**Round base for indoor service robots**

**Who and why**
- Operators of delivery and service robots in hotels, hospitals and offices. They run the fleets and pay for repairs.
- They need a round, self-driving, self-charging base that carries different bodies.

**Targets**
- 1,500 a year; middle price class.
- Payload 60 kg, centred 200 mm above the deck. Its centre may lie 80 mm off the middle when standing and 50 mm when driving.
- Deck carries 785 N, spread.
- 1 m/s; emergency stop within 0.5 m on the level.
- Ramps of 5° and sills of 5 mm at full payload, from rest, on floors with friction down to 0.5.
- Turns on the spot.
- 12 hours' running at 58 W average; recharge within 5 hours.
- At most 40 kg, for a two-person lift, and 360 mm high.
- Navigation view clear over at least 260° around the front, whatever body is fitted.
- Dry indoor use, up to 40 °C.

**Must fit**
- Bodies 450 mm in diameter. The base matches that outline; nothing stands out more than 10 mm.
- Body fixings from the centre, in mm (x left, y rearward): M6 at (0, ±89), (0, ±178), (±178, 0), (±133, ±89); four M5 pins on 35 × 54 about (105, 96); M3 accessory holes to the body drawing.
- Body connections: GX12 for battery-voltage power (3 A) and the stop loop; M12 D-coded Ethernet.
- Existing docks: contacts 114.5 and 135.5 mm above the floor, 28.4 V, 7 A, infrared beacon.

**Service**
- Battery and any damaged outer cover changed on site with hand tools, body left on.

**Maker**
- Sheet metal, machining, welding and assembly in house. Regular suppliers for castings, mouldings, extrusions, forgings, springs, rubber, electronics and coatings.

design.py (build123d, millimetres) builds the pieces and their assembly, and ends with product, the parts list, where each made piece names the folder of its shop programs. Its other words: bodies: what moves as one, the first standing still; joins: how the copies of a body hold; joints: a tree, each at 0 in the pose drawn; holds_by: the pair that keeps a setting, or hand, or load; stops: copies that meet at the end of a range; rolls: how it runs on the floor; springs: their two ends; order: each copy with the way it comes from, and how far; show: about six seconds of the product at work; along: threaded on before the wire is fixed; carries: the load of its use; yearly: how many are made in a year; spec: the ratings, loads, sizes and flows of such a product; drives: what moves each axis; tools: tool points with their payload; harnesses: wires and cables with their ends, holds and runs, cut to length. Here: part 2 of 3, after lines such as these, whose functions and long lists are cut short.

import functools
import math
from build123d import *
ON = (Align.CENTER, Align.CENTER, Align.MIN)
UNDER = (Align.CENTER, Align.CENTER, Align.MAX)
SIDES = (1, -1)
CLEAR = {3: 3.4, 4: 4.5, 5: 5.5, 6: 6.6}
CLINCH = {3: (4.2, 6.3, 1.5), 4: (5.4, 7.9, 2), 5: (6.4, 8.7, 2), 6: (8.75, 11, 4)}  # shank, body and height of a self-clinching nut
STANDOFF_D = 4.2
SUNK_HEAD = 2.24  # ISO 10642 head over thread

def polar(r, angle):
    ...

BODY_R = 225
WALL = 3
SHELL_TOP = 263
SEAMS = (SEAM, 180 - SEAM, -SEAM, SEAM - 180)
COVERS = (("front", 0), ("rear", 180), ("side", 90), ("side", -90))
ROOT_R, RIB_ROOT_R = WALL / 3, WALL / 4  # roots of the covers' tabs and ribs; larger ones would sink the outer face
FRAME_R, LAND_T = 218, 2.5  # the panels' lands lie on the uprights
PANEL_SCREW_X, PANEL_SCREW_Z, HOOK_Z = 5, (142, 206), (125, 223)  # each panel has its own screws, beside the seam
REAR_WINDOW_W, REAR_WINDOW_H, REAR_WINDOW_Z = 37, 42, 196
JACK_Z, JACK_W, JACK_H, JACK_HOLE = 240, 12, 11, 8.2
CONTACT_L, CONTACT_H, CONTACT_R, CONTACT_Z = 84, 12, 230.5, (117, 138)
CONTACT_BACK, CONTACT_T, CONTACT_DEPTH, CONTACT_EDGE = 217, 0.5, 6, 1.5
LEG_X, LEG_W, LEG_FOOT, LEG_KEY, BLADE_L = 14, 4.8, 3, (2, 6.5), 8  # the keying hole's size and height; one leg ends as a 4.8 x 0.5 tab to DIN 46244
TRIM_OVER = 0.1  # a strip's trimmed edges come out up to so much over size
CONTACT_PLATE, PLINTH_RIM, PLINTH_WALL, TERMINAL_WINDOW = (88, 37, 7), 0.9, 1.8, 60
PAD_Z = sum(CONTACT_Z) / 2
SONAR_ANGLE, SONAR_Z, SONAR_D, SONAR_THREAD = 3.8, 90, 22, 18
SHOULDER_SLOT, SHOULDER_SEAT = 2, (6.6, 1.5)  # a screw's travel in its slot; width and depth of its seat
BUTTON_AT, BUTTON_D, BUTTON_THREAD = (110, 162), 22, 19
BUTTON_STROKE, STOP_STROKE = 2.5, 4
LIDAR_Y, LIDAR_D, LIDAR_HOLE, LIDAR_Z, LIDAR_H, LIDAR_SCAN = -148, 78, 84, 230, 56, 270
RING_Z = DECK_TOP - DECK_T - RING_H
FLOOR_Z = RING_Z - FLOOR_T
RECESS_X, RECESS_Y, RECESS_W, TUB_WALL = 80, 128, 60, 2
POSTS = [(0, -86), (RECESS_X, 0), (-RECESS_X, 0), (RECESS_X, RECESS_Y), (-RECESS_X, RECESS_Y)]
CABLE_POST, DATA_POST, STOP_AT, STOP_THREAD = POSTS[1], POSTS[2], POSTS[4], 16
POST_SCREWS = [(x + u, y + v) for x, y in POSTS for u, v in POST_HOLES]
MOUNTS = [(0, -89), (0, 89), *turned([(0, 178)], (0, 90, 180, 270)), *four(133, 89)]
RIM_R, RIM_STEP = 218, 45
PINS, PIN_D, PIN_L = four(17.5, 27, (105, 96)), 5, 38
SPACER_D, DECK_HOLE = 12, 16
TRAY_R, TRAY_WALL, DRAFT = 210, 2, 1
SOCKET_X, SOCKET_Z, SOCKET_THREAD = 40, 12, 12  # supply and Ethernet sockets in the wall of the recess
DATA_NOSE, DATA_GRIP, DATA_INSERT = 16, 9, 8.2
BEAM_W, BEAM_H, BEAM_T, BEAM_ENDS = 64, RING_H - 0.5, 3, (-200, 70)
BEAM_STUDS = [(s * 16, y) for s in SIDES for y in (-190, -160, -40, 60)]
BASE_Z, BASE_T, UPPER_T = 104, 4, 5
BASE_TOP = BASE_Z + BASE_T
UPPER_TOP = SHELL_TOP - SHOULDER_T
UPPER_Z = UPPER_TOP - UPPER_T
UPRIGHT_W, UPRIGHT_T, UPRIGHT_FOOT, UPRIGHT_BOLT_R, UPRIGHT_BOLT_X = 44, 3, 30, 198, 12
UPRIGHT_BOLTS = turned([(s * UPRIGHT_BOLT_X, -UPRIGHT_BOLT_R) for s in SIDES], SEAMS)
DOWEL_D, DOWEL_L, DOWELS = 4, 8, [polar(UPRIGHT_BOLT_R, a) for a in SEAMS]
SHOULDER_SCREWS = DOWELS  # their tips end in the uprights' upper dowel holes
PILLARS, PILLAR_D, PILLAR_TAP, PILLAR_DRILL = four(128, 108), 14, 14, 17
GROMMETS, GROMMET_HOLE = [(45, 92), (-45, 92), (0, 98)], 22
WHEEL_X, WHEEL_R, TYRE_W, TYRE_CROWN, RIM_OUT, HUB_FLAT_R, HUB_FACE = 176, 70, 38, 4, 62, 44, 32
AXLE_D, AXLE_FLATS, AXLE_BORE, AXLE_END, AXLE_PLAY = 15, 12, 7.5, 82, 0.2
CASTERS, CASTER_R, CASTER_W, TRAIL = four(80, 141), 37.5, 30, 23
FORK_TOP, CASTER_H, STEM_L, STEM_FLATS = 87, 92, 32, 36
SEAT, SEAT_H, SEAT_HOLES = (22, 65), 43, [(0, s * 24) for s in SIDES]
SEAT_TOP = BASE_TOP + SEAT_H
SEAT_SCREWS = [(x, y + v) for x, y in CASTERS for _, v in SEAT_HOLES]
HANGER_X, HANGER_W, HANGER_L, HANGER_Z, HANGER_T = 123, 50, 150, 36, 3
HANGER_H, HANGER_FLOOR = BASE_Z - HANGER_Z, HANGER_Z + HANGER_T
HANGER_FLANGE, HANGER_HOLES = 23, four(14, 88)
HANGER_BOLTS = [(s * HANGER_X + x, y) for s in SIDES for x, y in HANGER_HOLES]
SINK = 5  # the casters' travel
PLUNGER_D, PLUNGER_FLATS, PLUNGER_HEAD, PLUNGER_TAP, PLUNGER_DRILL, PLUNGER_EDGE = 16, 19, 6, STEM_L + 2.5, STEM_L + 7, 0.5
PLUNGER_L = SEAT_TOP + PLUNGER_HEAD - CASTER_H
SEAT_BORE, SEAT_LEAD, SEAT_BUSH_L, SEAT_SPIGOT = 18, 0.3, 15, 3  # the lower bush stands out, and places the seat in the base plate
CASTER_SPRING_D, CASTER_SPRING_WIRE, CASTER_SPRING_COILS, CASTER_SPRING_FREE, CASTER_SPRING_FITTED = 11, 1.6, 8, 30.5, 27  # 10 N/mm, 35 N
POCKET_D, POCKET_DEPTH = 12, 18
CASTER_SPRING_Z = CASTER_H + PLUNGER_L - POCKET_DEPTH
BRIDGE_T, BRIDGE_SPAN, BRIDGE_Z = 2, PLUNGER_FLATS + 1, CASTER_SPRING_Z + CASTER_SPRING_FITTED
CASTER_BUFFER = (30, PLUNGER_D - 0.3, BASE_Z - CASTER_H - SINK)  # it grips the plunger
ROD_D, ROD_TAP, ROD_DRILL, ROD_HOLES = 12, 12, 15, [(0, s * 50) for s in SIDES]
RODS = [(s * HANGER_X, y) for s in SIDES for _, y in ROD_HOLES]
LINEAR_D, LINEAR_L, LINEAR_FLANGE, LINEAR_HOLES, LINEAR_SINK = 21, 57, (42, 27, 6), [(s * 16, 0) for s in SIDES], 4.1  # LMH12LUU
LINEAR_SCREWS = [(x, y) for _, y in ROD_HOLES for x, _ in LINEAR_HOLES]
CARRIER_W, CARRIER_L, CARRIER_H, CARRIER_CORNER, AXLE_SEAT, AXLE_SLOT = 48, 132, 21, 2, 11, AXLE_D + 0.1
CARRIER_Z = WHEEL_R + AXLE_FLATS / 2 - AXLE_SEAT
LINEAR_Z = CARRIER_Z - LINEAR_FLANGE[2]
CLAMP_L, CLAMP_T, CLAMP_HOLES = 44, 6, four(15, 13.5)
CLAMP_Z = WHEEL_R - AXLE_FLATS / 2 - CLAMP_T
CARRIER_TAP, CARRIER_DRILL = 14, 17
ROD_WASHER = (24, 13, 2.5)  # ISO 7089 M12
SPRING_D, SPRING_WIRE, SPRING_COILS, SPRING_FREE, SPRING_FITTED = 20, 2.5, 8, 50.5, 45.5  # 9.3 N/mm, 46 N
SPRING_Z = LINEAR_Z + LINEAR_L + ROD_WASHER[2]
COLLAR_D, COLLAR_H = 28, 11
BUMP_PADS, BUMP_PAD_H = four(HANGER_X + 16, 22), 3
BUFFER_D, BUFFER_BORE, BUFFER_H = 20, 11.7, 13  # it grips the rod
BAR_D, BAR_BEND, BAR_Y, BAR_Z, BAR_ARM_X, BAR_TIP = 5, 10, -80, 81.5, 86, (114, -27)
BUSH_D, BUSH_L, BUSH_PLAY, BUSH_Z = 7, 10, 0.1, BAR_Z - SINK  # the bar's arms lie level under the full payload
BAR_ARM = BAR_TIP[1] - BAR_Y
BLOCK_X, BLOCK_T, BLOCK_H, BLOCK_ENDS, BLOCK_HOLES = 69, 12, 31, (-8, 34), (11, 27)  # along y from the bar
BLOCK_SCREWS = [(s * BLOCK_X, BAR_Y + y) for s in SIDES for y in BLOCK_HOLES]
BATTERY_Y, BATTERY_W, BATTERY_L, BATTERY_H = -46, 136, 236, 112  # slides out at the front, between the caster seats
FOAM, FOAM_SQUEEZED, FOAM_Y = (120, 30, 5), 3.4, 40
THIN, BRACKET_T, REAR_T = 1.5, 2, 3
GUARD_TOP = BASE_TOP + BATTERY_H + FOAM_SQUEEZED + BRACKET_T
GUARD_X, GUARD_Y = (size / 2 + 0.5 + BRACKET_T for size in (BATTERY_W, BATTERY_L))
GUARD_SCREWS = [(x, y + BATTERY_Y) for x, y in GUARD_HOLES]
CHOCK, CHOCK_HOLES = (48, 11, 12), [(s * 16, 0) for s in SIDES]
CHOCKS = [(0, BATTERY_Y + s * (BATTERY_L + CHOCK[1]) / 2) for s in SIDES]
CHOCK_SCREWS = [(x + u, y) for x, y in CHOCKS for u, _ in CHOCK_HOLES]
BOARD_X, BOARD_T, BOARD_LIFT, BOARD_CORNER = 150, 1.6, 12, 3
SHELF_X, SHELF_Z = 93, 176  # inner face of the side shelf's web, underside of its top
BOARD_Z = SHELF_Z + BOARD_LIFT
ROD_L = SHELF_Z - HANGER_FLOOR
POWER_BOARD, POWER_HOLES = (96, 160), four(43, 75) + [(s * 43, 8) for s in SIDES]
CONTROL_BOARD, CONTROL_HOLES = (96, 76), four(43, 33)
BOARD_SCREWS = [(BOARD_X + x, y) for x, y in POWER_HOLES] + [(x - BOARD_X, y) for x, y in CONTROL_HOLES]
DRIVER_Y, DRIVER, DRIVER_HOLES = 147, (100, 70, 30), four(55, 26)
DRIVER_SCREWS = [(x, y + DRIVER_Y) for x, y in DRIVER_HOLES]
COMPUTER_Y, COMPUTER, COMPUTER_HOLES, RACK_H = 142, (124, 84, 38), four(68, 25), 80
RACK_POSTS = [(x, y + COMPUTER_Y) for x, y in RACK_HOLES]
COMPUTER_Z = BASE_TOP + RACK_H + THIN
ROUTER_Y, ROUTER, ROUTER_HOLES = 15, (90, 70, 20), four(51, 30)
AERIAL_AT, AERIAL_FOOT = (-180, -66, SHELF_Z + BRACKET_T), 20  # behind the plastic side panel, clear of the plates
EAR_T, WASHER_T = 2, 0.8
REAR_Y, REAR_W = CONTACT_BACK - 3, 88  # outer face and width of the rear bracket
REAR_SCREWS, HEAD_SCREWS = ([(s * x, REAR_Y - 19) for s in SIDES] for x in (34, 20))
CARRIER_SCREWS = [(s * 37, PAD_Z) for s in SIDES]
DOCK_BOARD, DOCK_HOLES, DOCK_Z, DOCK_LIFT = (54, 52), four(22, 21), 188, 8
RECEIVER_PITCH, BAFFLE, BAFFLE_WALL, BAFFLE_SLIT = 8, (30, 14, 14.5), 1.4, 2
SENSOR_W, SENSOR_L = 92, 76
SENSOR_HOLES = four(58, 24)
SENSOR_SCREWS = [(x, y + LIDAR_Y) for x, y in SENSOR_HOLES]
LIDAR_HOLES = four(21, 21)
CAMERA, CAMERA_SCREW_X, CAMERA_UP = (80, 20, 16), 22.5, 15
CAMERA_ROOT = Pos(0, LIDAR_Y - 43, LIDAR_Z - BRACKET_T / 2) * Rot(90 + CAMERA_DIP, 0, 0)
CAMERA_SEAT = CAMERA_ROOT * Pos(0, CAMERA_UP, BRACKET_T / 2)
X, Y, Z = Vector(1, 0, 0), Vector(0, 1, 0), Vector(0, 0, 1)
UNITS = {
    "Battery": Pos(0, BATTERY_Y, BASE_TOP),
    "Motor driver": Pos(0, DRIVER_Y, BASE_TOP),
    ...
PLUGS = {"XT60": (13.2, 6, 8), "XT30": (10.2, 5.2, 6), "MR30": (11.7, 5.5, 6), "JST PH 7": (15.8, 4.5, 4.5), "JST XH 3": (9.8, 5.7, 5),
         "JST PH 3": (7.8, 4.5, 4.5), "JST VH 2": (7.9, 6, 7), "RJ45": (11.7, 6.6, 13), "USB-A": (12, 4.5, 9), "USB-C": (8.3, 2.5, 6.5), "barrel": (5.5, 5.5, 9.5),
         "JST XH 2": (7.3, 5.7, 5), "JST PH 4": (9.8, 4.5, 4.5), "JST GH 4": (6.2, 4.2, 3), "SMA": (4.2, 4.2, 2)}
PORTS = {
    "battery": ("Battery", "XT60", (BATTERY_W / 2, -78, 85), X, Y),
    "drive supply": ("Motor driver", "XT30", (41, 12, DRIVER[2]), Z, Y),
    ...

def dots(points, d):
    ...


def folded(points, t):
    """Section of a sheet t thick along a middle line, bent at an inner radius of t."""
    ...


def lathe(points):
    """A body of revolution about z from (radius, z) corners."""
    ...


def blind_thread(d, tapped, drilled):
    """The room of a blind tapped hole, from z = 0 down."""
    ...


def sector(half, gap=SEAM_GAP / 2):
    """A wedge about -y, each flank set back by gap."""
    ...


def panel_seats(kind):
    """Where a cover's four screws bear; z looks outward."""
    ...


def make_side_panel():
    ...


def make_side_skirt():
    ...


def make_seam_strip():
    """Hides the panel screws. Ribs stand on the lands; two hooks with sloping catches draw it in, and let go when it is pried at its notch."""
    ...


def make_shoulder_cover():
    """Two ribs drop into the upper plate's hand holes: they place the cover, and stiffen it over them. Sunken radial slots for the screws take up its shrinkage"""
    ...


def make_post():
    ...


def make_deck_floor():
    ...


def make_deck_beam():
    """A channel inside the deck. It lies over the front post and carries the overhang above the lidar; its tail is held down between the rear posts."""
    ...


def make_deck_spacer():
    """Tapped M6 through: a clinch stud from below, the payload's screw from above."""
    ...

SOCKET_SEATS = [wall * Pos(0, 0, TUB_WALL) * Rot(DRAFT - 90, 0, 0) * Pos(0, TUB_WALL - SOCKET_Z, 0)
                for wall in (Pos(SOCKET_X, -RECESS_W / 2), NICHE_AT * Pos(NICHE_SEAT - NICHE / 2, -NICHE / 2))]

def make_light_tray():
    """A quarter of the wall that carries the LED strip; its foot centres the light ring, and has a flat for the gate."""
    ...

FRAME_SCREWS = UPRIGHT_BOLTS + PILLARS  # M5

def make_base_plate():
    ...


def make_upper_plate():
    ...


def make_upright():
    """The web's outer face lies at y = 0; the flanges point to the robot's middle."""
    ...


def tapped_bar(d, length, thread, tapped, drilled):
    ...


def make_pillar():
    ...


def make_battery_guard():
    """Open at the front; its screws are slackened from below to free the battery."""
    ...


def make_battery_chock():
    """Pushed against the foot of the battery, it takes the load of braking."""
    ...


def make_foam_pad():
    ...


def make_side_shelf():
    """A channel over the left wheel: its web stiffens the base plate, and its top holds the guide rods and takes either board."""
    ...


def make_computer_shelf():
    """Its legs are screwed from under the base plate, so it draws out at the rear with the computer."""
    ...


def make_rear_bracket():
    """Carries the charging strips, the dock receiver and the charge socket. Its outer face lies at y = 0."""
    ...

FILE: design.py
def make_dock_baffle():
    """A cell for each receiver: the middle one looks through a slit, each outer one only to its own side. Two ears lie behind the bracket."""
    (width, height, depth), wall = BAFFLE, BAFFLE_WALL
    inner, rim = (RECEIVER_PITCH + wall) / 2, width / 2 - wall
    with BuildPart() as p:
        with BuildSketch():
            RectangleRounded(width, height, 1.5)
        extrude(amount=depth, taper=DRAFT)
        with BuildSketch():
            Rectangle(width + 5, wall + 0.4)
        extrude(amount=DOCK_LIFT - REAR_T, taper=DRAFT)
        for x, w in [(0, RECEIVER_PITCH - wall), *[(s * (inner + rim) / 2, rim - inner) for s in SIDES]]:
            with BuildSketch(Plane((x, 0, 0))):
                RectangleRounded(w, height - 2 * wall, 0.7)
            extrude(amount=depth - wall, taper=DRAFT, mode=Mode.SUBTRACT)
        with BuildSketch(Plane.XY.offset(depth)):
            Rectangle(BAFFLE_SLIT, height - 5)
            with Locations(*[(s * (RECEIVER_PITCH + 2.5), 0) for s in SIDES]):
                Rectangle(5, height - 5)
        extrude(amount=-wall, mode=Mode.SUBTRACT)
    return p.part


def make_sensor_bracket():
    """A cradle for the lidar, with a lip that tips the depth camera toward the floor. The lidar's seat is its origin."""
    t, x, top, home = BRACKET_T, SENSOR_W / 2, UPPER_Z - LIDAR_Z - BRACKET_T / 2, Pos(0, -LIDAR_Y, -LIDAR_Z)
    root, tip = (home * CAMERA_ROOT).position, (home * CAMERA_ROOT * Pos(0, CAMERA_UP + 8, 0)).position
    with BuildPart() as p:
        with BuildSketch(Plane.XZ):
            add(folded([(-x - 21, top), (-x, top), (-x, -t / 2), (x, -t / 2), (x, top), (x + 21, top)], t))
        extrude(amount=SENSOR_L / 2, both=True)
        with BuildSketch(Plane.YZ):
            add(folded([(0, -t / 2), (root.Y, root.Z), (tip.Y, tip.Z)], t))
        extrude(amount=CAMERA_SCREW_X + 8, both=True)
        with BuildSketch(Plane.XY.offset(-t)):
            add([dots(LIDAR_HOLES, CLEAR[3]), dots(SENSOR_HOLES, CLEAR[4])])
        extrude(amount=top + 2 * t, mode=Mode.SUBTRACT)
        with Locations(*[home * CAMERA_SEAT * Pos(s * CAMERA_SCREW_X, 0, 0) for s in SIDES]):
            Cylinder(CLEAR[3] / 2, 3 * t, mode=Mode.SUBTRACT)
    return p.part


def under_contact(depth):
    """All that lies so far under the charging strips' curved face; the carrier's back is z = 0."""
    return Solid.make_cylinder(CONTACT_R - depth, CONTACT_L, Plane((0, -CONTACT_L / 2, -REAR_Y), x_dir=X, z_dir=Y))


def contact_form(inset, foot):
    """A strip's outer form, so far under its skin, from z = foot up."""
    with BuildPart() as p:
        with BuildSketch(Plane.XY.offset(foot)):
            SlotOverall(CONTACT_L - 2 * inset, CONTACT_H - 2 * inset)
        extrude(amount=CONTACT_L)
        add(under_contact(inset), mode=Mode.INTERSECT)
        fillet(p.faces().sort_by(Axis.Z)[-1].edges(), CONTACT_EDGE - inset)
    return p.part


@functools.cache
def make_charging_strip(over=0):
    """A drawn cap whose face follows the body's curve. Four pierced legs key it into the carrier, and one runs on as the blade for its lead."""
    with BuildPart() as scrap:
        add(under_contact(CONTACT_DEPTH + over))
        with Locations(*[(s * LEG_X, 0, LEG_FOOT - over) for s in SIDES]):
            Box(LEG_W + 2 * over, 2 * CONTACT_H, CONTACT_L, align=ON, mode=Mode.SUBTRACT)
        with Locations((LEG_X, -CONTACT_H / 2, -BLADE_L)):
            Box(LEG_W + 2 * over, CONTACT_H, CONTACT_L, align=ON, mode=Mode.SUBTRACT)
    with BuildPart() as p:
        add(contact_form(0, -BLADE_L))
        add([contact_form(CONTACT_T, -BLADE_L), scrap.part], mode=Mode.SUBTRACT)
        chamfer(p.edges().filter_by(Axis.Y).group_by(Axis.Z)[0], 0.6)
        with BuildSketch(Plane.XZ):
            add(dots([(s * LEG_X, LEG_KEY[1]) for s in SIDES], LEG_KEY[0]))
        extrude(amount=CONTACT_H, both=True, mode=Mode.SUBTRACT)
    return p.part


CONTACT_SEATS = [Rot(0, 0, a) * Pos(0, PAD_Z - CONTACT_Z[0]) for a in (0, 180)]


def contact_plinth():
    """It fills a strip from behind and takes the dock's push."""
    with BuildPart() as p:
        with BuildSketch():
            SlotOverall(CONTACT_L + 2 * PLINTH_RIM, CONTACT_H + 2 * PLINTH_RIM)
        extrude(amount=CONTACT_R - REAR_Y, taper=DRAFT)
        add(under_contact(CONTACT_DEPTH + TRIM_OVER), mode=Mode.INTERSECT)
        add(contact_form(CONTACT_T, 0))
    return p.part


def plinth_pocket():
    inset = CONTACT_T + PLINTH_WALL
    with BuildPart() as p:
        with BuildSketch():
            SlotOverall(CONTACT_L + 1 - 2 * inset, CONTACT_H + 1 - 2 * inset)
        extrude(amount=CONTACT_R - REAR_Y, taper=2 * DRAFT)
        add(under_contact(inset), mode=Mode.INTERSECT)
        fillet(p.faces().sort_by(Axis.Z)[-1].edges(), PLINTH_WALL / 2)
    return p.part


def make_contact_carrier():
    """Moulded round both charging strips, each on a hollow plinth. Its back lies at z = 0."""
    with BuildPart() as p:
        with BuildSketch():
            RectangleRounded(*CONTACT_PLATE)
        extrude(amount=CONTACT_BACK - REAR_Y, taper=DRAFT)
        with Locations(*CONTACT_SEATS):
            add(contact_plinth())
        plate = p.faces().filter_by(Plane.XY).sort_by(Axis.Z)[-1]
        fillet([e for root in plate.inner_wires() for e in root.edges()], RIB_ROOT_R)
        with Locations(*CONTACT_SEATS):
            add([plinth_pocket(), make_charging_strip(TRIM_OVER)], mode=Mode.SUBTRACT)
        extrude(dots([(x, 0) for x, _ in CARRIER_SCREWS], CLEAR[3]), amount=CONTACT_BACK - REAR_Y, mode=Mode.SUBTRACT)
    return p.part


# ---------------------------------------------------------------- suspension

def make_suspension_bracket():
    """Hangs under the base plate; the guide rods stand on its floor."""
    t, y, top = HANGER_T, (HANGER_L - HANGER_T) / 2, HANGER_H - HANGER_T / 2
    end = HANGER_L / 2 + HANGER_FLANGE
    with BuildPart() as p:
        with BuildSketch(Plane.YZ):
            add(folded([(-end, top), (-y, top), (-y, t / 2), (y, t / 2), (y, top), (end, top)], t))
        extrude(amount=HANGER_W / 2, both=True)
        extrude(dots(HANGER_HOLES + ROD_HOLES, CLEAR[6]), amount=HANGER_H, mode=Mode.SUBTRACT)
        extrude(dots(CLAMP_HOLES, 10), amount=t, mode=Mode.SUBTRACT)  # the axle clamp's screws come out through these
    return p.part


def make_guide_rod():
    """Hardened and ground h6 shafting, tapped in its soft core."""
    return tapped_bar(ROD_D, ROD_L, 6, ROD_TAP, ROD_DRILL)


def make_wheel_carrier():
    """A bar with H7 seats for the linear bearings, and a slot whose floor bears on the axle's flat. The cross hole takes the roll bar's bush from either side."""
    with BuildPart() as p:
        with BuildSketch():
            RectangleRounded(CARRIER_W, CARRIER_L, CARRIER_CORNER)
        extrude(amount=CARRIER_H)
        with Locations(*down(ROD_HOLES, 0)):
            CounterSinkHole(LINEAR_D / 2, LINEAR_D / 2 + 0.5, counter_sink_angle=90)
        Box(HANGER_W, AXLE_SLOT, AXLE_SEAT, align=ON, mode=Mode.SUBTRACT)
        with Locations((0, BAR_TIP[1], BUSH_Z - CARRIER_Z)):
            Cylinder(BUSH_D / 2, HANGER_W, rotation=(0, 90, 0), mode=Mode.SUBTRACT)
        for d, points in ((5, CLAMP_HOLES), (4, LINEAR_SCREWS)):
            with Locations(*down(points, 0)):
                add(blind_thread(d, CARRIER_TAP, CARRIER_DRILL), mode=Mode.SUBTRACT)
    return p.part


def make_wheel_spring():
    return tube(SPRING_D, SPRING_D - 2 * SPRING_WIRE, SPRING_FITTED)


def make_roll_bar():
    """Spring wire: the back twists, the two arms are its levers, and the tips turn in the carriers. The back lies on the x axis."""
    tip, arm = BAR_TIP[0], BAR_ARM
    with BuildPart() as p:
        with BuildLine() as path:
            FilletPolyline((-tip, arm), (-BAR_ARM_X, arm), (-BAR_ARM_X, 0), (BAR_ARM_X, 0), (BAR_ARM_X, arm), (tip, arm), radius=BAR_BEND)
        with BuildSketch(Plane((-tip, arm, 0), z_dir=X)):
            Circle(BAR_D / 2)
        sweep(path=path.wire())
    return p.part


def make_bar_block():
    """A fork that holds the roll bar's back up and down, and lets it follow the arms' swing fore and aft. The bar lies on the z axis."""
    (front, back), top = BLOCK_ENDS, BASE_Z - BAR_Z
    with BuildPart() as p:
        with BuildSketch():
            with Locations(((front + back) / 2, top - BLOCK_H / 2)):
                RectangleRounded(back - front, BLOCK_H, 2)
            SlotCenterPoint((front, 0), (1.5, 0), BAR_D + 0.25, mode=Mode.SUBTRACT)
        extrude(amount=BLOCK_T)
        chamfer(p.edges().filter_by(Axis.Z).group_by(Axis.X)[0].filter_by_position(Axis.Y, -BAR_D, BAR_D), 1)
        with Locations(*[Pos(y, top, BLOCK_T / 2) * TO_REAR for y in BLOCK_HOLES]):
            Hole(CLEAR[4] / 2)
    return p.part


def make_caster_seat():
    """Guides a caster's plunger in two bushes in one H7 bore, and spreads its knock at a sill over the base plate."""
    with BuildPart() as p:
        Box(*SEAT, SEAT_H, align=ON)
        Hole(SEAT_BORE / 2)
        chamfer(p.edges().filter_by(GeomType.CIRCLE), SEAT_LEAD)
        extrude(dots(SEAT_HOLES, CLEAR[5]), amount=SEAT_H, mode=Mode.SUBTRACT)
    return p.part


def make_caster_plunger():
    """Takes the caster's M10 stem below and its spring above. The hexagon head lands on the seat and keeps it in."""
    corner = PLUNGER_FLATS / math.sqrt(3)
    with BuildPart() as p:
        with BuildSketch(Plane.XY.offset(PLUNGER_L)):
            RegularPolygon(corner, 6)
        extrude(amount=-PLUNGER_HEAD)
        Cylinder(PLUNGER_D / 2, PLUNGER_L, align=ON)
        chamfer(p.edges().sort_by(Axis.Z)[0], PLUNGER_EDGE)
        with Locations(FLIP):
            add(blind_thread(10, PLUNGER_TAP, PLUNGER_DRILL), mode=Mode.SUBTRACT)
        with Locations((0, 0, PLUNGER_L)):
            Hole(POCKET_D / 2, POCKET_DEPTH)
    return p.part


def make_caster_spring():
    return tube(CASTER_SPRING_D, CASTER_SPRING_D - 2 * CASTER_SPRING_WIRE, CASTER_SPRING_FITTED)


def make_caster_bridge():
    """The caster spring bears under its top; its legs flank the plunger's head and keep it from turning."""
    t, y, top, end = BRIDGE_T, (BRIDGE_SPAN + BRIDGE_T) / 2, BRIDGE_Z - SEAT_TOP + BRIDGE_T / 2, SEAT[1] / 2
    with BuildPart() as p:
        with BuildSketch(Plane.YZ):
            add(folded([(-end, t / 2), (-y, t / 2), (-y, top), (y, top), (y, t / 2), (end, t / 2)], t))
        extrude(amount=SEAT[0] / 2, both=True)
        extrude(dots(SEAT_HOLES, CLEAR[5] + 0.3), amount=t, mode=Mode.SUBTRACT)
    return p.part


def make_axle_clamp():
    with BuildPart() as p:
        with BuildSketch():
            RectangleRounded(HANGER_W - 4, CLAMP_L, 4)
            add(dots(CLAMP_HOLES, CLEAR[5]), mode=Mode.SUBTRACT)
        extrude(amount=CLAMP_T)
    return p.part


def tube(outer, bore, length):
    with BuildPart() as p:
        Cylinder(outer / 2, length, align=ON)
        Hole(bore / 2)
    return p.part


def make_linear_bearing():
    """The flange's outer face lies at z = 0."""
    across, flats, t = LINEAR_FLANGE
    with BuildPart() as p:
        with BuildSketch():
            Circle(across / 2)
            Rectangle(across, flats, mode=Mode.INTERSECT)
        extrude(amount=t)
        Cylinder(LINEAR_D / 2 - 0.01, LINEAR_L, align=ON)
        Hole(ROD_D / 2 + 0.02)
        chamfer(p.edges().group_by(Axis.Z)[-1], 0.5)
        with Locations(*down(LINEAR_HOLES, 0)):
            CounterBoreHole(CLEAR[4] / 2, 3.75, LINEAR_SINK)
    return p.part


def make_spring_collar():
    """Its own M4 screw draws the slit shut."""
    with BuildPart() as p:
        add(tube(COLLAR_D, ROD_D, COLLAR_H))
        Box(1.2, COLLAR_D, COLLAR_H, align=(Align.CENTER, Align.MIN, Align.MIN), mode=Mode.SUBTRACT)
        with Locations(Pos(4, (COLLAR_D + ROD_D) / 4 - 0.5, COLLAR_H / 2) * Rot(0, 90, 0)):
            Cylinder(3.75, COLLAR_D, align=ON, mode=Mode.SUBTRACT)
            add(make_screw("ISO4762", 4, 12))
    return p.part


def plain_bush(shaft, hole, length):
    bore, seat = (shaft + BUSH_PLAY) / 2, hole / 2 + 0.025
    return lathe([(bore, 0.3), (bore + 0.3, 0), (seat, 0), (seat, length - 0.8), (seat - 0.3, length), (bore, length)])


def make_bar_bush():
    return plain_bush(BAR_D, BUSH_D, BUSH_L)


def make_seat_bush():
    return plain_bush(PLUNGER_D, SEAT_BORE, SEAT_BUSH_L)


def make_caster_buffer():
    return tube(*CASTER_BUFFER)


def make_droop_buffer():
    return tube(BUFFER_D, BUFFER_BORE, BUFFER_H)


def make_bump_pad():
    return lathe([(0, -BUMP_PAD_H), (5, -BUMP_PAD_H), (6, 0), (0, 0)])


# ---------------------------------------------------------------- circuit boards

def bare_board(size, holes):
    with BuildPart() as p:
        with BuildSketch():
            RectangleRounded(*size, BOARD_CORNER)
            add(dots(holes, 3.2), mode=Mode.SUBTRACT)
        extrude(amount=BOARD_T)
    return p.part

def make_power_board():
    return bare_board(POWER_BOARD, POWER_HOLES)


def make_control_board():
    return bare_board(CONTROL_BOARD, CONTROL_HOLES)


def make_dock_board():
    return bare_board(DOCK_BOARD, DOCK_HOLES)


# ---------------------------------------------------------------- bought: hub motor (z points outboard from the tyre's middle)

BEARING_D, BEARING_W, BEARING_Z = 32, 9, (-17, 18)  # 6002-2RS
STATOR_R, MAGNET_R, STACK = 52.5, 56, 20


def make_motor_stator():
    """Hollow axle, and the wound core of eighteen teeth. The shoulders at both ends of the flats bracket the carrier."""
    with BuildPart() as p:
        a, inner, outer = AXLE_D / 2, BEARING_Z[0] + BEARING_W, BEARING_Z[1]
        add(lathe([(AXLE_BORE / 2, -AXLE_END), (a - 0.5, -AXLE_END), (a, 0.5 - AXLE_END), (a, inner), (a + 2, inner), (a + 2, -3), (34, -3), (34, 3),
                   (a + 2, 3), (a + 2, outer), (a, outer), (a, outer + BEARING_W), (0, outer + BEARING_W), (0, 2 - AXLE_END), (AXLE_BORE / 2, 2 - AXLE_END)]))
        with Locations(*[(0, s * (AXLE_FLATS / 2 + 2), HANGER_X - WHEEL_X) for s in SIDES]):
            Box(AXLE_D, 4, CARRIER_W + AXLE_PLAY, mode=Mode.SUBTRACT)
        with BuildSketch():
            Circle(STATOR_R)
            Circle(STATOR_R - 2.5, mode=Mode.SUBTRACT)
            with PolarLocations(STATOR_R, 18, start_angle=10):
                Rectangle(8, 2.5, mode=Mode.SUBTRACT)
            Circle(37)
            Circle(32, mode=Mode.SUBTRACT)
            with PolarLocations(43.5, 18):
                Rectangle(15, 6)
        extrude(amount=STACK / 2, both=True)
        with PolarLocations(43.5, 18):
            Box(10, 12, STACK + 8)
    return p.part


def make_motor_encoder():
    return tube(56, AXLE_D + 4, 4)


def make_motor_rotor():
    """Rim and conical outer cover."""
    w, seat, z = TYRE_W / 2, BEARING_D / 2, BEARING_Z[1]
    return lathe([(MAGNET_R, 3 - w), (RIM_OUT, 3 - w), (RIM_OUT, w - 2), (HUB_FLAT_R, HUB_FACE), (0, HUB_FACE), (0, HUB_FACE - 3), (seat - 2, HUB_FACE - 3),
                  (seat - 2, z + BEARING_W), (seat, z + BEARING_W), (seat, z), (seat + 4, z), (seat + 4, HUB_FACE - 3), (HUB_FLAT_R - 1, HUB_FACE - 3), (MAGNET_R, w - 2)])


def make_motor_cover():
    w, seat, z = TYRE_W / 2, BEARING_D / 2, BEARING_Z[0]
    return lathe([(seat - 2, -w), (RIM_OUT - 1, -w), (RIM_OUT - 1, 3 - w), (seat + 4, 3 - w), (seat + 4, z + BEARING_W), (seat, z + BEARING_W), (seat, z), (seat - 2, z)])


def make_motor_magnets():
    with BuildPart() as p:
        with BuildSketch():
            Circle(MAGNET_R)
            Circle(STATOR_R + 0.7, mode=Mode.SUBTRACT)
            with PolarLocations(STATOR_R, 20):
                Rectangle(5.5, 1.5, mode=Mode.SUBTRACT)
        extrude(amount=STACK / 2, both=True)
    return p.part


def make_motor_bearing():
    return tube(BEARING_D, AXLE_D + 0.06, BEARING_W)


def make_tyre():
    w, edge = TYRE_W / 2, WHEEL_R - TYRE_CROWN
    with BuildPart() as p:
        with BuildSketch(Plane.XZ) as s:
            with BuildLine():
                Polyline((edge, -w), (RIM_OUT, -w), (RIM_OUT, w), (edge, w))
                ThreePointArc((edge, w), (WHEEL_R, 0), (edge, -w))
            make_face()
            fillet(s.vertices().group_by(Axis.X)[-1], 5)
        revolve(axis=Axis.Z)
    return p.part


# ---------------------------------------------------------------- bought: caster (z = 0 on the floor, the wheel toward +y)

def make_caster_stem():
    """It has a locking patch, and is driven into the plunger by its hexagon to 10 N m"""
    with BuildPart() as p:
        add(lathe([(0, FORK_TOP - 8), (9, FORK_TOP - 8), (9, FORK_TOP - 5), (6, FORK_TOP - 5), (6, FORK_TOP + 0.05), (21, FORK_TOP + 0.05), (21, CASTER_H - 2.5),
                   (15, CASTER_H), (5, CASTER_H), (5, CASTER_H + STEM_L - 1), (4, CASTER_H + STEM_L), (0, CASTER_H + STEM_L)]))
        with BuildSketch(Plane.XY.offset(CASTER_H)):
            RegularPolygon(STEM_FLATS / 2, 6, major_radius=False)
        extrude(amount=-3)
    return p.part


def make_caster_fork():
    with BuildPart() as p:
        with BuildSketch(Plane.XY.offset(CASTER_R - 4)):
            Circle(24)
        extrude(amount=FORK_TOP - CASTER_R + 4)
        with BuildSketch(Plane.YZ):
            Polygon((0, CASTER_R), (TRAIL + 9, CASTER_R), (TRAIL + 9, FORK_TOP - 7), (TRAIL - 4, FORK_TOP - 2), (0, FORK_TOP - 2), align=None)
            with Locations((TRAIL - 4, CASTER_R)):
                SlotOverall(26, 18)
        extrude(amount=20, both=True)
        with BuildSketch(Plane.YZ):
            Polygon((-26, 20), (14, 20), (-26, 72), align=None)
        extrude(amount=26, both=True, mode=Mode.SUBTRACT)
        with Locations(Pos(0, TRAIL, CASTER_R) * Rot(0, 90, 0)):
            Cylinder(CASTER_R + 3, CASTER_W + 2, mode=Mode.SUBTRACT)
            Cylinder(6, 56)
            Cylinder(7, CASTER_W + 0.2, mode=Mode.SUBTRACT)
            Cylinder(4, 56)
        add(lathe([(0, FORK_TOP - 8.5), (9.05, FORK_TOP - 8.5), (9.05, FORK_TOP - 4.95), (6.05, FORK_TOP - 4.95), (6.05, FORK_TOP), (0, FORK_TOP)]), mode=Mode.SUBTRACT)
    return p.part


def make_caster_wheel():
    w = CASTER_W / 2
    with BuildPart() as p:
        with BuildSketch(Plane.XZ) as s:
            with BuildLine():
                Polyline((CASTER_R - 5.5, -w), (4.05, -w), (4.05, w), (CASTER_R - 5.5, w))
                ThreePointArc((CASTER_R - 5.5, w), (CASTER_R, 0), (CASTER_R - 5.5, -w))
            make_face()
            fillet(s.vertices().group_by(Axis.X)[-1], 6)
            for k in SIDES:
                Polygon(*[(r, k * z) for r, z in [(8, w), (10, w - 2), (25, w - 2), (28, w)][::k]], align=None, mode=Mode.SUBTRACT)
        revolve(axis=Axis.Z)
    return p.part


# ---------------------------------------------------------------- bought: electrics

def sockets(unit):
    """The mouths of a unit's sockets."""
    with BuildPart() as p:
        for owner, plug, at, out, row in PORTS.values():
            if owner == unit:
                with Locations(Plane(at, x_dir=row, z_dir=out)):
                    Box(*[v + 0.4 for v in PLUGS[plug]], align=UNDER)
    return p.part


def cased(unit, size, holes, screw, fins=0):
    """A closed case with an ear at each end."""
    with BuildPart() as p:
        with BuildSketch():
            RectangleRounded(2 * abs(holes[0][0]) + 12, size[1], 3)
            add(dots(holes, CLEAR[screw]), mode=Mode.SUBTRACT)
        extrude(amount=EAR_T)
        with BuildSketch():
            RectangleRounded(*size[:2], 3)
        extrude(amount=size[2])
        if fins:
            with Locations((0, 0, size[2])), GridLocations(7, 1, fins, 1):
                Box(4, size[1], 6, align=UNDER, mode=Mode.SUBTRACT)
        add(sockets(unit), mode=Mode.SUBTRACT)
    return p.part


def make_motor_driver():
    return cased("Motor driver", DRIVER, DRIVER_HOLES, 4, fins=3)


def make_computer():
    return cased("Computer", COMPUTER, COMPUTER_HOLES, 4, fins=11)


def make_router():
    return cased("Router", ROUTER, ROUTER_HOLES, 3)


def make_battery():
    with BuildPart() as p:
        Box(BATTERY_W, BATTERY_L, BATTERY_H, align=ON)
        fillet(p.edges(), 3)
        add(sockets("Battery"), mode=Mode.SUBTRACT)
    return p.part


def make_lidar():
    """A round head with a sunken scan window that runs round all but its back, and grooves behind."""
    r, sill = LIDAR_D / 2, SHELL_TOP - LIDAR_Z + 2
    with BuildPart() as p:
        Cylinder(r, LIDAR_H, align=ON, rotation=(0, 0, 90))
        with BuildPart(mode=Mode.SUBTRACT):
            add(lathe([(r - 1, sill), (r + 1, sill), (r + 1, LIDAR_H - 3), (r - 1, LIDAR_H - 3)]))
            add(sector(LIDAR_SCAN / 2, 0), mode=Mode.INTERSECT)
        with Locations(*[Rot(0, 0, s * a) * Pos(0, -r, sill - 8) for s in SIDES for a in (145, 155, 165)]):
            Box(2.5, 3, LIDAR_H, align=ON, mode=Mode.SUBTRACT)
        with Locations((0, r - 4, 11)):
            Box(30, 12, 14)
        extrude(dots(LIDAR_HOLES, 3), amount=8, mode=Mode.SUBTRACT)
    return p.part


def make_depth_camera():
    with BuildPart() as p:
        with BuildSketch():
            RectangleRounded(*CAMERA[:2], 3)
        extrude(amount=CAMERA[2])
        with Locations(*[(x, 0, CAMERA[2]) for x in (-22, 0, 22)]):
            Cylinder(4.5, 1, align=UNDER, mode=Mode.SUBTRACT)
        extrude(dots([(s * CAMERA_SCREW_X, 0) for s in SIDES], 3), amount=6, mode=Mode.SUBTRACT)
        add(sockets("Depth camera"), mode=Mode.SUBTRACT)
    return p.part


def make_sonar():
    r, barrel = SONAR_D / 2, SONAR_THREAD / 2
    with BuildPart() as p:
        add(lathe([(0, -22), (barrel, -22), (barrel, 0), (r, 0), (r, 0.6), (r - 0.6, 1.2), (7.6, 1.2), (7, -2.5), (0, -2.5)]))
        with Locations((0, 0, -22)):
            Box(10.2, 4.9, 4.9, align=ON, mode=Mode.SUBTRACT)  # JST PH 4
    return p.part


def make_power_button():
    r, barrel = BUTTON_D / 2, BUTTON_THREAD / 2
    return lathe([(0, -28), (8, -28), (8, -16), (barrel, -16), (barrel, 0), (r, 0), (r, 3), (r - 1, 4), (7.7, 4), (7.7, -6 - BUTTON_STROKE), (0, -6 - BUTTON_STROKE)])


def make_power_plunger():
    return lathe([(0, -6), (7.6, -6), (7.6, 3.6), (7.2, 4), (0, 4)])


def with_socket(body, plug):
    """A round unit with a socket in its lower end."""
    with BuildPart() as p:
        add(body)
        with Locations((0, 0, body.bounding_box().min.Z)):
            Box(*[v + 0.4 for v in PLUGS[plug]], align=ON, mode=Mode.SUBTRACT)
    return p.part


def make_stop_button():
    barrel = STOP_THREAD / 2
    body = lathe([(0, -26), (7, -26), (7, -12), (barrel, -12), (barrel, 0), (10, 0), (10, 6), (6.1, 6), (6.1, -4 - STOP_STROKE), (0, -4 - STOP_STROKE)])
    return with_socket(body, "JST PH 4")


def make_stop_mushroom():
    with BuildPart() as p:
        add(lathe([(0, -4), (6, -4), (6, 11), (15, 11), (15, 20.5), (0, 21.5)]))
        fillet(p.edges().filter_by(GeomType.CIRCLE).sort_by(Axis.Z)[-1], 3)
    return p.part


def make_charge_socket():
    nose = BODY_R - REAR_Y
    with BuildPart() as p:
        Box(JACK_W, JACK_H, nose, align=ON)
        Cylinder(4, 10, align=UNDER)
        with Locations((0, 0, nose - 9.5)):
            add(tube(6, 2.5, 9.5), mode=Mode.SUBTRACT)  # 5.5 x 2.5 barrel plug
    return p.part


def make_payload_socket():
    r = SOCKET_THREAD / 2
    return lathe([(0, -10), (r, -10), (r, 0), (8, 0), (8, 3), (r, 3), (r, 12), (0, 12)])


def make_data_socket():
    """IEC 61076-2-101, female, D-coded: an inner M12 x 1 thread round the keyed insert, with four contacts on a circle of 5."""
    r, insert, floor = SOCKET_THREAD / 2, DATA_INSERT / 2, DATA_NOSE - DATA_GRIP - 1
    with BuildPart() as p:
        add(lathe([(0, -10), (r, -10), (r, 0), (8, 0), (8, 3), (7.5, 3), (7.5, DATA_NOSE), (r, DATA_NOSE), (r, floor), (insert, floor), (insert, DATA_NOSE), (0, DATA_NOSE)]))
        with BuildSketch(Plane.XY.offset(floor)):
            with PolarLocations(2.5, 4, start_angle=45):
                Circle(0.55)
            with Locations((0, insert), (insert, 0)):
                Rectangle(1.6, 1.6)
        extrude(amount=DATA_NOSE, mode=Mode.SUBTRACT)
    return with_socket(p.part, "JST GH 4")


def make_data_cap():
    """A screw plug; its head bears at z = 0."""
    r, room = SOCKET_THREAD / 2, DATA_INSERT / 2 + 0.2
    return lathe([(room, -DATA_GRIP), (r, -DATA_GRIP), (r, 0), (7.5, 0), (7.5, 5), (6.5, 6), (0, 6), (0, 1), (room, 1)])


def make_aerial():
    return lathe([(0, 0), (AERIAL_FOOT / 2, 0), (AERIAL_FOOT / 2, 7), (4.5, 10), (3.5, 49), (2.5, 50), (0, 50)])


def make_socket_cap():
    r = SOCKET_THREAD / 2
    return lathe([(r, 0), (7.5, 0), (7.5, 13), (6.5, 14), (0, 14), (0, 10), (r, 10)])


LED_Z, LED_W, LED_T, LED_GAP = 7, 10, 2, 4  # the gap in degrees to each side


def make_led_strip():
    low, high = (TRAY_R - (z - TRAY_WALL) * math.tan(math.radians(DRAFT)) for z in (LED_Z, LED_Z + LED_W))
    with BuildPart() as p:
        add(lathe([(low, LED_Z), (low + LED_T, LED_Z), (high + LED_T, LED_Z + LED_W), (high, LED_Z + LED_W)]))
        add(sector(LED_GAP, 0), mode=Mode.SUBTRACT)
    return p.part


def make_grommet(hole, sheet):
    r = hole / 2
    return lathe([(r - 2, -1.5), (r + 0.5, -1.5), (r + 1.5, 0), (r, 0), (r, sheet), (r + 1.5, sheet), (r + 0.5, sheet + 1.5), (r - 2, sheet + 1.5)])


MOUNT_H = 5


def make_tie_mount():
    with BuildPart() as p:
        Box(16, 16, 1.5, align=ON)
        Box(8, 6, MOUNT_H, align=ON)
        with Locations((0, 0, 1.5)):
            Box(4.5, 6, 2, align=ON, mode=Mode.SUBTRACT)
    return p.part


# ---------------------------------------------------------------- bought: fasteners

@functools.cache
def make_screw(standard, d, length):
    r = d / 2
    button = {3: 2.85, 4: 3.8, 5: 4.75, 6: 5.25}[d]
    head = {"ISO4762": [(r, 0), (0.75 * d + 0.5, 0), (0.75 * d + 0.5, 0.9 * d), (0.65 * d + 0.5, d), (0, d)],
            "ISO7380": [(r, 0), (button, 0), (button, 0.08 * d), (0.9 * button, 0.22 * d), (0.45 * button, 0.55 * d), (0, 0.55 * d)],
            "ISO10642": [(r, r - SUNK_HEAD * r), (SUNK_HEAD * r, 0), (0, 0)]}[standard]
    with BuildPart() as p:
        add(lathe([(0, -length), (0.8 * r, -length), (r, 0.2 * r - length), *head]))
        with BuildSketch(Plane.XY.offset(head[-1][1])):
            RegularPolygon((0.4 if standard == "ISO4762" else 0.31) * d, 6, major_radius=False)
        extrude(amount=-0.38 * d, mode=Mode.SUBTRACT)
    return p.part


@functools.cache
def make_nut(d, flats, height, collar=0):
    with BuildPart() as p:
        with BuildSketch():
            RegularPolygon(flats / 2, 6, major_radius=False)
        extrude(amount=height)
        Cylinder(0.46 * flats, height + collar, align=ON)
        Hole(d / 2)
    return p.part


@functools.cache
def make_clinch_nut(d):
    shank, body, height = CLINCH[d][0] / 2, CLINCH[d][1] / 2, CLINCH[d][2]
    return lathe([(d / 2, -0.9), (shank, -0.9), (shank, 0), (body, 0), (body, height), (d / 2, height)])


def make_spring_pin():
    r = DOWEL_D / 2 + 0.04  # 4.5 across when free, drawn closed up by its hole
    with BuildPart() as p:
        add(lathe([(r - 0.8, 0), (r - 0.3, 0), (r, 0.8), (r, DOWEL_L - 0.8), (r - 0.3, DOWEL_L), (r - 0.8, DOWEL_L)]))
        with Locations((r, 0, 0)):
            Box(2, 0.4, DOWEL_L, align=ON, mode=Mode.SUBTRACT)
    return p.part


def make_pin(d, length):
    return lathe([(0, 0), (d / 2, 0), (d / 2, length - 0.5), (d / 2 - 0.5, length), (0, length)])


def make_rack_spacer():
    with BuildPart() as p:
        with BuildSketch():
            RegularPolygon(4, 6, major_radius=False)
        extrude(amount=RACK_H)
        Cylinder(2, 10, align=ON, mode=Mode.SUBTRACT)
        with Locations((0, 0, RACK_H)):
            Cylinder(2, 10, align=UNDER, mode=Mode.SUBTRACT)
    return p.part


# ---------------------------------------------------------------- places

FLIP, TO_FRONT, TO_REAR = Rot(180, 0, 0), Rot(90, 0, 0), Rot(-90, 0, 0)


def up(points, z):
    return [Pos(*q, z) for q in points]


def down(points, z):
    return [Pos(*q, z) * FLIP for q in points]


def mount(at, out, along):
    return Plane(at, x_dir=along, z_dir=out).location


MOTORS = [Plane((s * WHEEL_X, 0, WHEEL_R), x_dir=Y * s, z_dir=X * s).location for s in SIDES]
MODULES = [(s * HANGER_X, 0) for s in SIDES]
SWIVELS = [Pos(x, y, 0) * Rot(0, 0, 0 if y > 0 else 180) for x, y in CASTERS]
CASTER_AXLES = [p * Pos(0, TRAIL, CASTER_R) * Rot(0, 90, 0) for p in SWIVELS]
BUSHES = [Pos(s * (HANGER_X - CARRIER_W / 2), BAR_TIP[1], BUSH_Z) * Rot(0, s * 90, 0) for s in SIDES]
ROLL_BAR = Pos(0, BAR_TIP[1], BUSH_Z) * Rot(-math.degrees(math.asin(SINK / BAR_ARM)), 0, 0) * Pos(0, -BAR_ARM, 0)
BLOCKS = [mount((s * BLOCK_X - BLOCK_T / 2, BAR_Y, BAR_Z), X, Y) for s in SIDES]
AT_SEAMS = [Rot(0, 0, a) for a in SEAMS]
PANEL_SEATS = [Rot(0, 0, a) * p for kind, a in COVERS for p in panel_seats(kind)]
SONARS = [Rot(0, 0, -s * SONAR_ANGLE) * Pos(0, BODY_R, SONAR_Z) * TO_REAR for s in SIDES]
SONAR_NUT = 23
SONAR_GRIP = BODY_R - math.sqrt((BODY_R - WALL) ** 2 - SONAR_NUT ** 2 / 4)
TUB = Pos(0, RECESS_Y, RING_Z)
PAYLOAD_SOCKET, DATA_SOCKET = (TUB * seat for seat in SOCKET_SEATS)
LED_STRIP = Pos(0, 0, RING_Z) * Rot(0, 0, 90 + RIM_STEP / 2)
DOCK = Pos(0, REAR_Y - DOCK_LIFT - BOARD_T, DOCK_Z) * TO_REAR
MOUNTS_ON = {  # tie mounts: what each is stuck to, and its place
    "lidar supply": ("Battery guard-1", mount((56, -78, GUARD_TOP), Z, X)),
    "link left": ("Battery guard-1", mount((56, -52, GUARD_TOP), Z, X)),
    "link right": ("Battery guard-1", mount((-56, -52, GUARD_TOP), Z, X)),
    "camera": ("Sensor bracket-1", mount((-(SENSOR_W + BRACKET_T) / 2, LIDAR_Y + 8, 241), -X, Y)),
    "serial": ("Battery guard-1", mount((-50, 61, GUARD_TOP), Z, Y)),
    "usb top": ("Upper plate-1", mount((-106, 92, UPPER_Z), -Z, Y)),
    "sonar riser": ("Motor driver-1", mount((0, DRIVER_Y - DRIVER[1] / 2, BASE_TOP + 15), -Y, Z)),
    "usb front": ("Battery guard-1", mount((-GUARD_X, -70, 208), -X, Y)),
    "usb rear": ("Battery guard-1", mount((-GUARD_X, 4, 208), -X, Y)),
    "stop": ("Battery guard-1", mount((-10, 62, GUARD_TOP), Z, X)),
    "stop left": ("Battery guard-1", mount((48, 62, GUARD_TOP), Z, X)),
    "jack": ("Computer-1", mount((50, 172, COMPUTER_Z + COMPUTER[2]), Z, X)),
    "dock": ("Base plate-1", mount((66, 193, BASE_TOP), Z, X)),
    "sonar": ("Base plate-1", mount((0, 135, BASE_Z), -Z, Y)),
    "sonar top": ("Battery guard-1", mount((-51, BATTERY_Y + GUARD_Y, 212.5), Y, X)),
    "drive": ("Battery guard-1", mount((51, BATTERY_Y + GUARD_Y, 212.5), Y, Z)),
    "left motor": ("Base plate-1", mount((48, 59, BASE_Z), -Z, Y)),
    "right motor": ("Base plate-1", mount((-48, 59, BASE_Z), -Z, Y)),
    "receiver": ("Computer shelf-1", mount((-68, 142, COMPUTER_Z - THIN), -Z, X)),
    "deck": ("Deck floor-1", mount((62, 52, RING_Z), Z, Y)),
    "light": ("Deck floor-1", mount((150, 40, RING_Z), Z, X)),
    "data": ("Deck floor-1", mount((-78, 42, RING_Z), Z, Y)),
    "lidar network": ("Battery guard-1", mount((-56, -78, GUARD_TOP), Z, X)),
    "aerial": ("Side shelf-2", mount((-125, *AERIAL_AT[1:]), Z, X)),
    "right brake": ("Computer shelf-1", mount((0, 142, COMPUTER_Z - THIN), -Z, X)),
    "brakes": ("Computer shelf-1", mount((86, 128, COMPUTER_Z - THIN), -Z, polar(1, 20))),
    "bus": ("Caster seat-4", Pos(*CASTERS[3]) * mount((0, -SEAT[1] / 2, SEAT_TOP - 9), -Y, X)),
}

if __name__ == "__main__":
    upright, pillar, bracket, carrier, clamp = make_upright(), make_pillar(), make_suspension_bracket(), make_wheel_carrier(), make_axle_clamp()
    rod, linear, spring, collar, rod_washer = make_guide_rod(), make_linear_bearing(), make_wheel_spring(), make_spring_collar(), tube(*ROD_WASHER)
    bar_block, seat, bush, buffer, pad = make_bar_block(), make_caster_seat(), make_bar_bush(), make_droop_buffer(), make_bump_pad()
    seat_bush, plunger, caster_spring, bridge, caster_buffer = make_seat_bush(), make_caster_plunger(), make_caster_spring(), make_caster_bridge(), make_caster_buffer()
    stator, encoder, rotor, cover, magnets = make_motor_stator(), make_motor_encoder(), make_motor_rotor(), make_motor_cover(), make_motor_magnets()
    bearing, tyre, stem, fork, caster_wheel = make_motor_bearing(), make_tyre(), make_caster_stem(), make_caster_fork(), make_caster_wheel()
    foam, shelf, strip, post, spacer, tray = make_foam_pad(), make_side_shelf(), make_charging_strip(), make_post(), make_deck_spacer(), make_light_tray()
    side_panel, side_skirt, seam_strip, sonar, rack_spacer = make_side_panel(), make_side_skirt(), make_seam_strip(), make_sonar(), make_rack_spacer()
    chock, tie_mount, grommet = make_battery_chock(), make_tie_mount(), make_grommet(GROMMET_HOLE, BASE_T)
    m3x6, m3x8, m4x6, m4x8, m4x10, m5x12, m6x12 = (make_screw("ISO7380", *size) for size in [(3, 6), (3, 8), (4, 6), (4, 8), (4, 10), (5, 12), (6, 12)])
    sunk3, sunk5 = make_screw("ISO10642", 3, 8), make_screw("ISO10642", 5, 12)
    dowel = make_spring_pin()
    assembly = Compound(children=[
        Pos(0, 0, BASE_Z) * make_base_plate(),  # Base plate-1
        *[p * dowel for p in up(DOWELS, BASE_Z)],  # Dowel
        *[p * grommet for p in up(GROMMETS, BASE_Z)],  # Grommet
        *[p * pad for p in up(BUMP_PADS, BASE_Z)],  # Bump pad
        *[p * stem for p in SWIVELS],  # Caster stem
        *[p * fork for p in SWIVELS],  # Caster fork
        *[p * caster_wheel for p in CASTER_AXLES],  # Caster wheel
        *[p * seat for p in up(CASTERS, BASE_TOP)],  # Caster seat
        *[p * seat_bush for p in up(CASTERS, BASE_TOP - SEAT_SPIGOT) + down(CASTERS, SEAT_TOP)],  # Seat bush
        *[p * plunger for p in up(CASTERS, CASTER_H)],  # Caster plunger
        *[p * caster_buffer for p in up(CASTERS, CASTER_H)],  # Caster buffer
        *[p * caster_spring for p in up(CASTERS, CASTER_SPRING_Z)],  # Caster spring
        *[p * bridge for p in up(CASTERS, SEAT_TOP)],  # Caster bridge
        *[p * make_screw("ISO4762", 5, 50) for p in up(SEAT_SCREWS, SEAT_TOP + BRIDGE_T)],  # Seat screw
        *[p * bracket for p in up(MODULES, HANGER_Z)],  # Suspension bracket
        *[p * make_screw("ISO4762", 6, 16) for p in down(HANGER_BOLTS, BASE_Z - HANGER_T)],  # Bracket bolt
        *[p * make_clinch_nut(6) for p in up(HANGER_BOLTS, BASE_TOP + BRACKET_T)],  # Bracket nut
        *[p * rod for p in up(RODS, HANGER_FLOOR)],  # Guide rod
        *[p * m6x12 for p in down(RODS, HANGER_Z)],  # Hanger screw
        *[p * make_screw("ISO7380", 6, 10) for p in up(RODS, SHELF_Z + BRACKET_T)],  # Rod screw
        *[p * rod_washer for p in up(RODS, HANGER_FLOOR) + up(RODS, LINEAR_Z + LINEAR_L)],  # Rod washer
        *[p * buffer for p in up(RODS, HANGER_FLOOR + ROD_WASHER[2])],  # Droop buffer
        *[p * carrier for p in up(MODULES, CARRIER_Z)],  # Wheel carrier
        *[p * linear for p in up(RODS, LINEAR_Z)],  # Linear bearing
        *[p * Pos(*q) * make_screw("ISO4762", 4, 12) for p in down(MODULES, LINEAR_Z + LINEAR_SINK) for q in LINEAR_SCREWS],  # Flange screw
        *[p * spring for p in up(RODS, SPRING_Z)],  # Wheel spring
        *[p * Rot(0, 0, 0 if p.position.X > 0 else 180) * collar for p in up(RODS, SPRING_Z + SPRING_FITTED)],  # Spring collar
        ROLL_BAR * make_roll_bar(),  # Roll bar-1
        *[p * bush for p in BUSHES],  # Bar bush
        *[p * bar_block for p in BLOCKS],  # Bar block
        *[p * make_screw("ISO4762", 4, 35) for p in down(BLOCK_SCREWS, BASE_Z - BLOCK_H)],  # Block screw
        *[p * clamp for p in up(MODULES, CLAMP_Z)],  # Axle clamp
        *[p * Pos(*q) * make_screw("ISO4762", 5, 16) for p in down(MODULES, CLAMP_Z) for q in CLAMP_HOLES],  # Clamp screw
        *[p * stator for p in MOTORS],  # Motor stator
        *[p * Pos(0, 0, 3) * encoder for p in MOTORS],  # Motor encoder
        *[p * rotor for p in MOTORS],  # Motor rotor
        *[p * cover for p in MOTORS],  # Motor cover
        *[p * magnets for p in MOTORS],  # Motor magnets
        *[p * Pos(0, 0, z) * bearing for p in MOTORS for z in BEARING_Z],  # Motor bearing
        *[p * tyre for p in MOTORS],  # Tyre
        UNITS["Battery"] * make_battery(),  # Battery-1
        *[p * chock for p in up(CHOCKS, BASE_TOP)],  # Battery chock
        *[p * make_screw("ISO7380", 4, 16) for p in up(CHOCK_SCREWS, BASE_TOP + CHOCK[2])],  # Chock screw
        *[UNITS["Battery"] * Pos(0, s * FOAM_Y, BATTERY_H + FOAM_SQUEEZED - FOAM[2]) * foam for s in SIDES],  # Foam pad
        UNITS["Battery"] * make_battery_guard(),  # Battery guard-1
        *[p * make_clinch_nut(4) for p in up(GUARD_SCREWS, BASE_TOP + BRACKET_T)],  # Guard nut
        *[p * m4x10 for p in down(GUARD_SCREWS, BASE_Z)],  # Guard screw
        *[UNITS["Router"] * p * make_pin(3, 10) for p in up(ROUTER_HOLES, -BRACKET_T)],  # Router stud
        UNITS["Router"] * make_router(),  # Router-1
        *[UNITS["Router"] * p * make_nut(3, 5.5, 2.4, 1.6) for p in up(ROUTER_HOLES, EAR_T)],  # Router nut
        *[Rot(0, 0, a) * Pos(0, 0, BASE_TOP) * shelf for a in (0, 180)],  # Side shelf
        *[p * tube(STANDOFF_D, 3, BOARD_LIFT) for p in up(BOARD_SCREWS, SHELF_Z)],  # Board standoff
        Pos(*AERIAL_AT) * make_aerial(),  # Aerial-1
        Pos(BOARD_X, 0, BOARD_Z) * make_power_board(),  # Power board-1
        Pos(-BOARD_X, 0, BOARD_Z) * make_control_board(),  # Control board-1
        *[p * m3x6 for p in up(BOARD_SCREWS, BOARD_Z + BOARD_T) + [DOCK * q for q in down(DOCK_HOLES, 0)]],  # Board screw
        UNITS["Motor driver"] * make_motor_driver(),  # Motor driver-1
        *[p * rack_spacer for p in up(RACK_POSTS, BASE_TOP)],  # Rack spacer

        UNITS["Computer"] * Pos(0, 0, -THIN) * make_computer_shelf(),  # Computer shelf-1
        UNITS["Computer"] * make_computer(),  # Computer-1
        *[p * m4x8 for p in up(DRIVER_SCREWS, BASE_TOP + EAR_T) + up(RACK_POSTS, COMPUTER_Z) + [UNITS["Computer"] * q for q in up(COMPUTER_HOLES, EAR_T)]],  # Rack screw
        *[UNITS["Computer"] * p * make_clinch_nut(4) for p in down(COMPUTER_HOLES, -THIN)],  # Clinch nut M4
        Pos(0, REAR_Y, BASE_TOP) * make_rear_bracket(),  # Rear bracket-1
        *[p * make_clinch_nut(4) for p in up(REAR_SCREWS, BASE_TOP + REAR_T)],  # Clinch nut M4
        *[Pos(x, REAR_Y - REAR_T, z) * TO_FRONT * make_clinch_nut(3) for x, z in CARRIER_SCREWS],  # Clinch nut M3
        *[p * m4x10 for p in down(REAR_SCREWS + RACK_POSTS, BASE_Z)],  # Foot screw
        Pos(0, REAR_Y, PAD_Z) * TO_REAR * make_contact_carrier(),  # Contact carrier-1
        *[Pos(x, CONTACT_BACK, z) * TO_REAR * m3x8 for x, z in CARRIER_SCREWS],  # Carrier screw
        *[Pos(0, REAR_Y, PAD_Z) * TO_REAR * p * strip for p in CONTACT_SEATS],  # Charging strip
        *[Pos(x, REAR_Y, DOCK_Z + z) * TO_FRONT * tube(STANDOFF_D, 3, DOCK_LIFT) for x, z in DOCK_HOLES],  # Dock standoff
        DOCK * make_dock_board(),  # Dock board-1
        Pos(0, REAR_Y - DOCK_LIFT, REAR_WINDOW_Z) * TO_REAR * make_dock_baffle(),  # Dock baffle-1
        Pos(0, REAR_Y, JACK_Z) * TO_REAR * make_charge_socket(),  # Charge socket-1
        Pos(0, REAR_Y - REAR_T, JACK_Z) * TO_FRONT * make_nut(8, 10, 2),  # Charge socket nut-1
        *[p * Pos(0, -FRAME_R, BASE_TOP) * upright for p in AT_SEAMS],  # Upright
        *[p * Pos(s * PANEL_SCREW_X, UPRIGHT_T - FRAME_R, z) * TO_REAR * make_clinch_nut(4) for p in AT_SEAMS for s in SIDES for z in PANEL_SCREW_Z],  # Clinch nut M4
        *[p * make_clinch_nut(5) for p in up(UPRIGHT_BOLTS, BASE_TOP + UPRIGHT_T) + down(UPRIGHT_BOLTS, UPPER_Z - UPRIGHT_T)],  # Clinch nut M5
        *[p * pillar for p in up(PILLARS, BASE_TOP)],  # Pillar
        *[p * m5x12 for p in down(FRAME_SCREWS, BASE_Z)],  # Frame screw
        Pos(0, 0, UPPER_Z) * make_upper_plate(),  # Upper plate-1
        *[p * sunk5 for p in up(FRAME_SCREWS, UPPER_TOP)],  # Plate screw
        *[p * make_grommet(DECK_HOLE, UPPER_T) for p in up([CABLE_POST, DATA_POST], UPPER_Z)],  # Plate grommet
        *[p * tube(9, 4.3, WASHER_T) for p in down(HEAD_SCREWS, UPPER_Z - REAR_T)],  # Head washer
        *[p * m4x8 for p in down(HEAD_SCREWS, UPPER_Z - REAR_T - WASHER_T)],  # Head screw
        Pos(0, LIDAR_Y, LIDAR_Z) * make_sensor_bracket(),  # Sensor bracket-1
        *[p * m4x6 for p in down(SENSOR_SCREWS, UPPER_Z - BRACKET_T)],  # Sensor screw
        CAMERA_SEAT * make_depth_camera(),  # Depth camera-1
        *[CAMERA_SEAT * p * m3x6 for p in down([(s * CAMERA_SCREW_X, 0) for s in SIDES], -BRACKET_T)],  # Camera screw
        Pos(0, LIDAR_Y, LIDAR_Z) * make_lidar(),  # Lidar-1
        *[Pos(0, LIDAR_Y) * p * m3x8 for p in down(LIDAR_HOLES, LIDAR_Z - BRACKET_T)],  # Lidar screw
        Pos(0, 0, UPPER_TOP) * make_shoulder_cover(),  # Shoulder cover-1
        *[p * m3x8 for p in up(SHOULDER_SCREWS, SHELL_TOP - SHOULDER_SEAT[1])],  # Shoulder screw
        Pos(*BUTTON_AT, SHELL_TOP) * make_power_button(),  # Power button-1
        Pos(*BUTTON_AT, SHELL_TOP) * make_power_plunger(),  # Power plunger-1
        Pos(*BUTTON_AT, UPPER_Z) * FLIP * make_nut(BUTTON_THREAD, 22, 3),  # Power button nut-1
        *[p * post for p in up(POSTS, UPPER_TOP)],  # Post
        Pos(0, 0, FLOOR_Z) * make_deck_floor(),  # Deck floor-1
        *[p * make_screw("ISO10642", 4, 35) for p in up(POST_SCREWS, RING_Z)],  # Post screw
        *[p * make_pin(6, 10) for p in up(MOUNTS, FLOOR_Z)],  # Spacer stud
        *[p * make_pin(5, 15) for p in up(BEAM_STUDS, FLOOR_Z)],  # Beam stud
        Pos(0, 0, RING_Z) * make_deck_beam(),  # Deck beam-1
        *[p * make_nut(5, 8, 4.7, 1.5) for p in up(BEAM_STUDS, RING_Z + BEAM_T)],  # Beam nut
        *[p * make_pin(PIN_D, PIN_L) for p in up(PINS, FLOOR_Z)],  # Deck pin
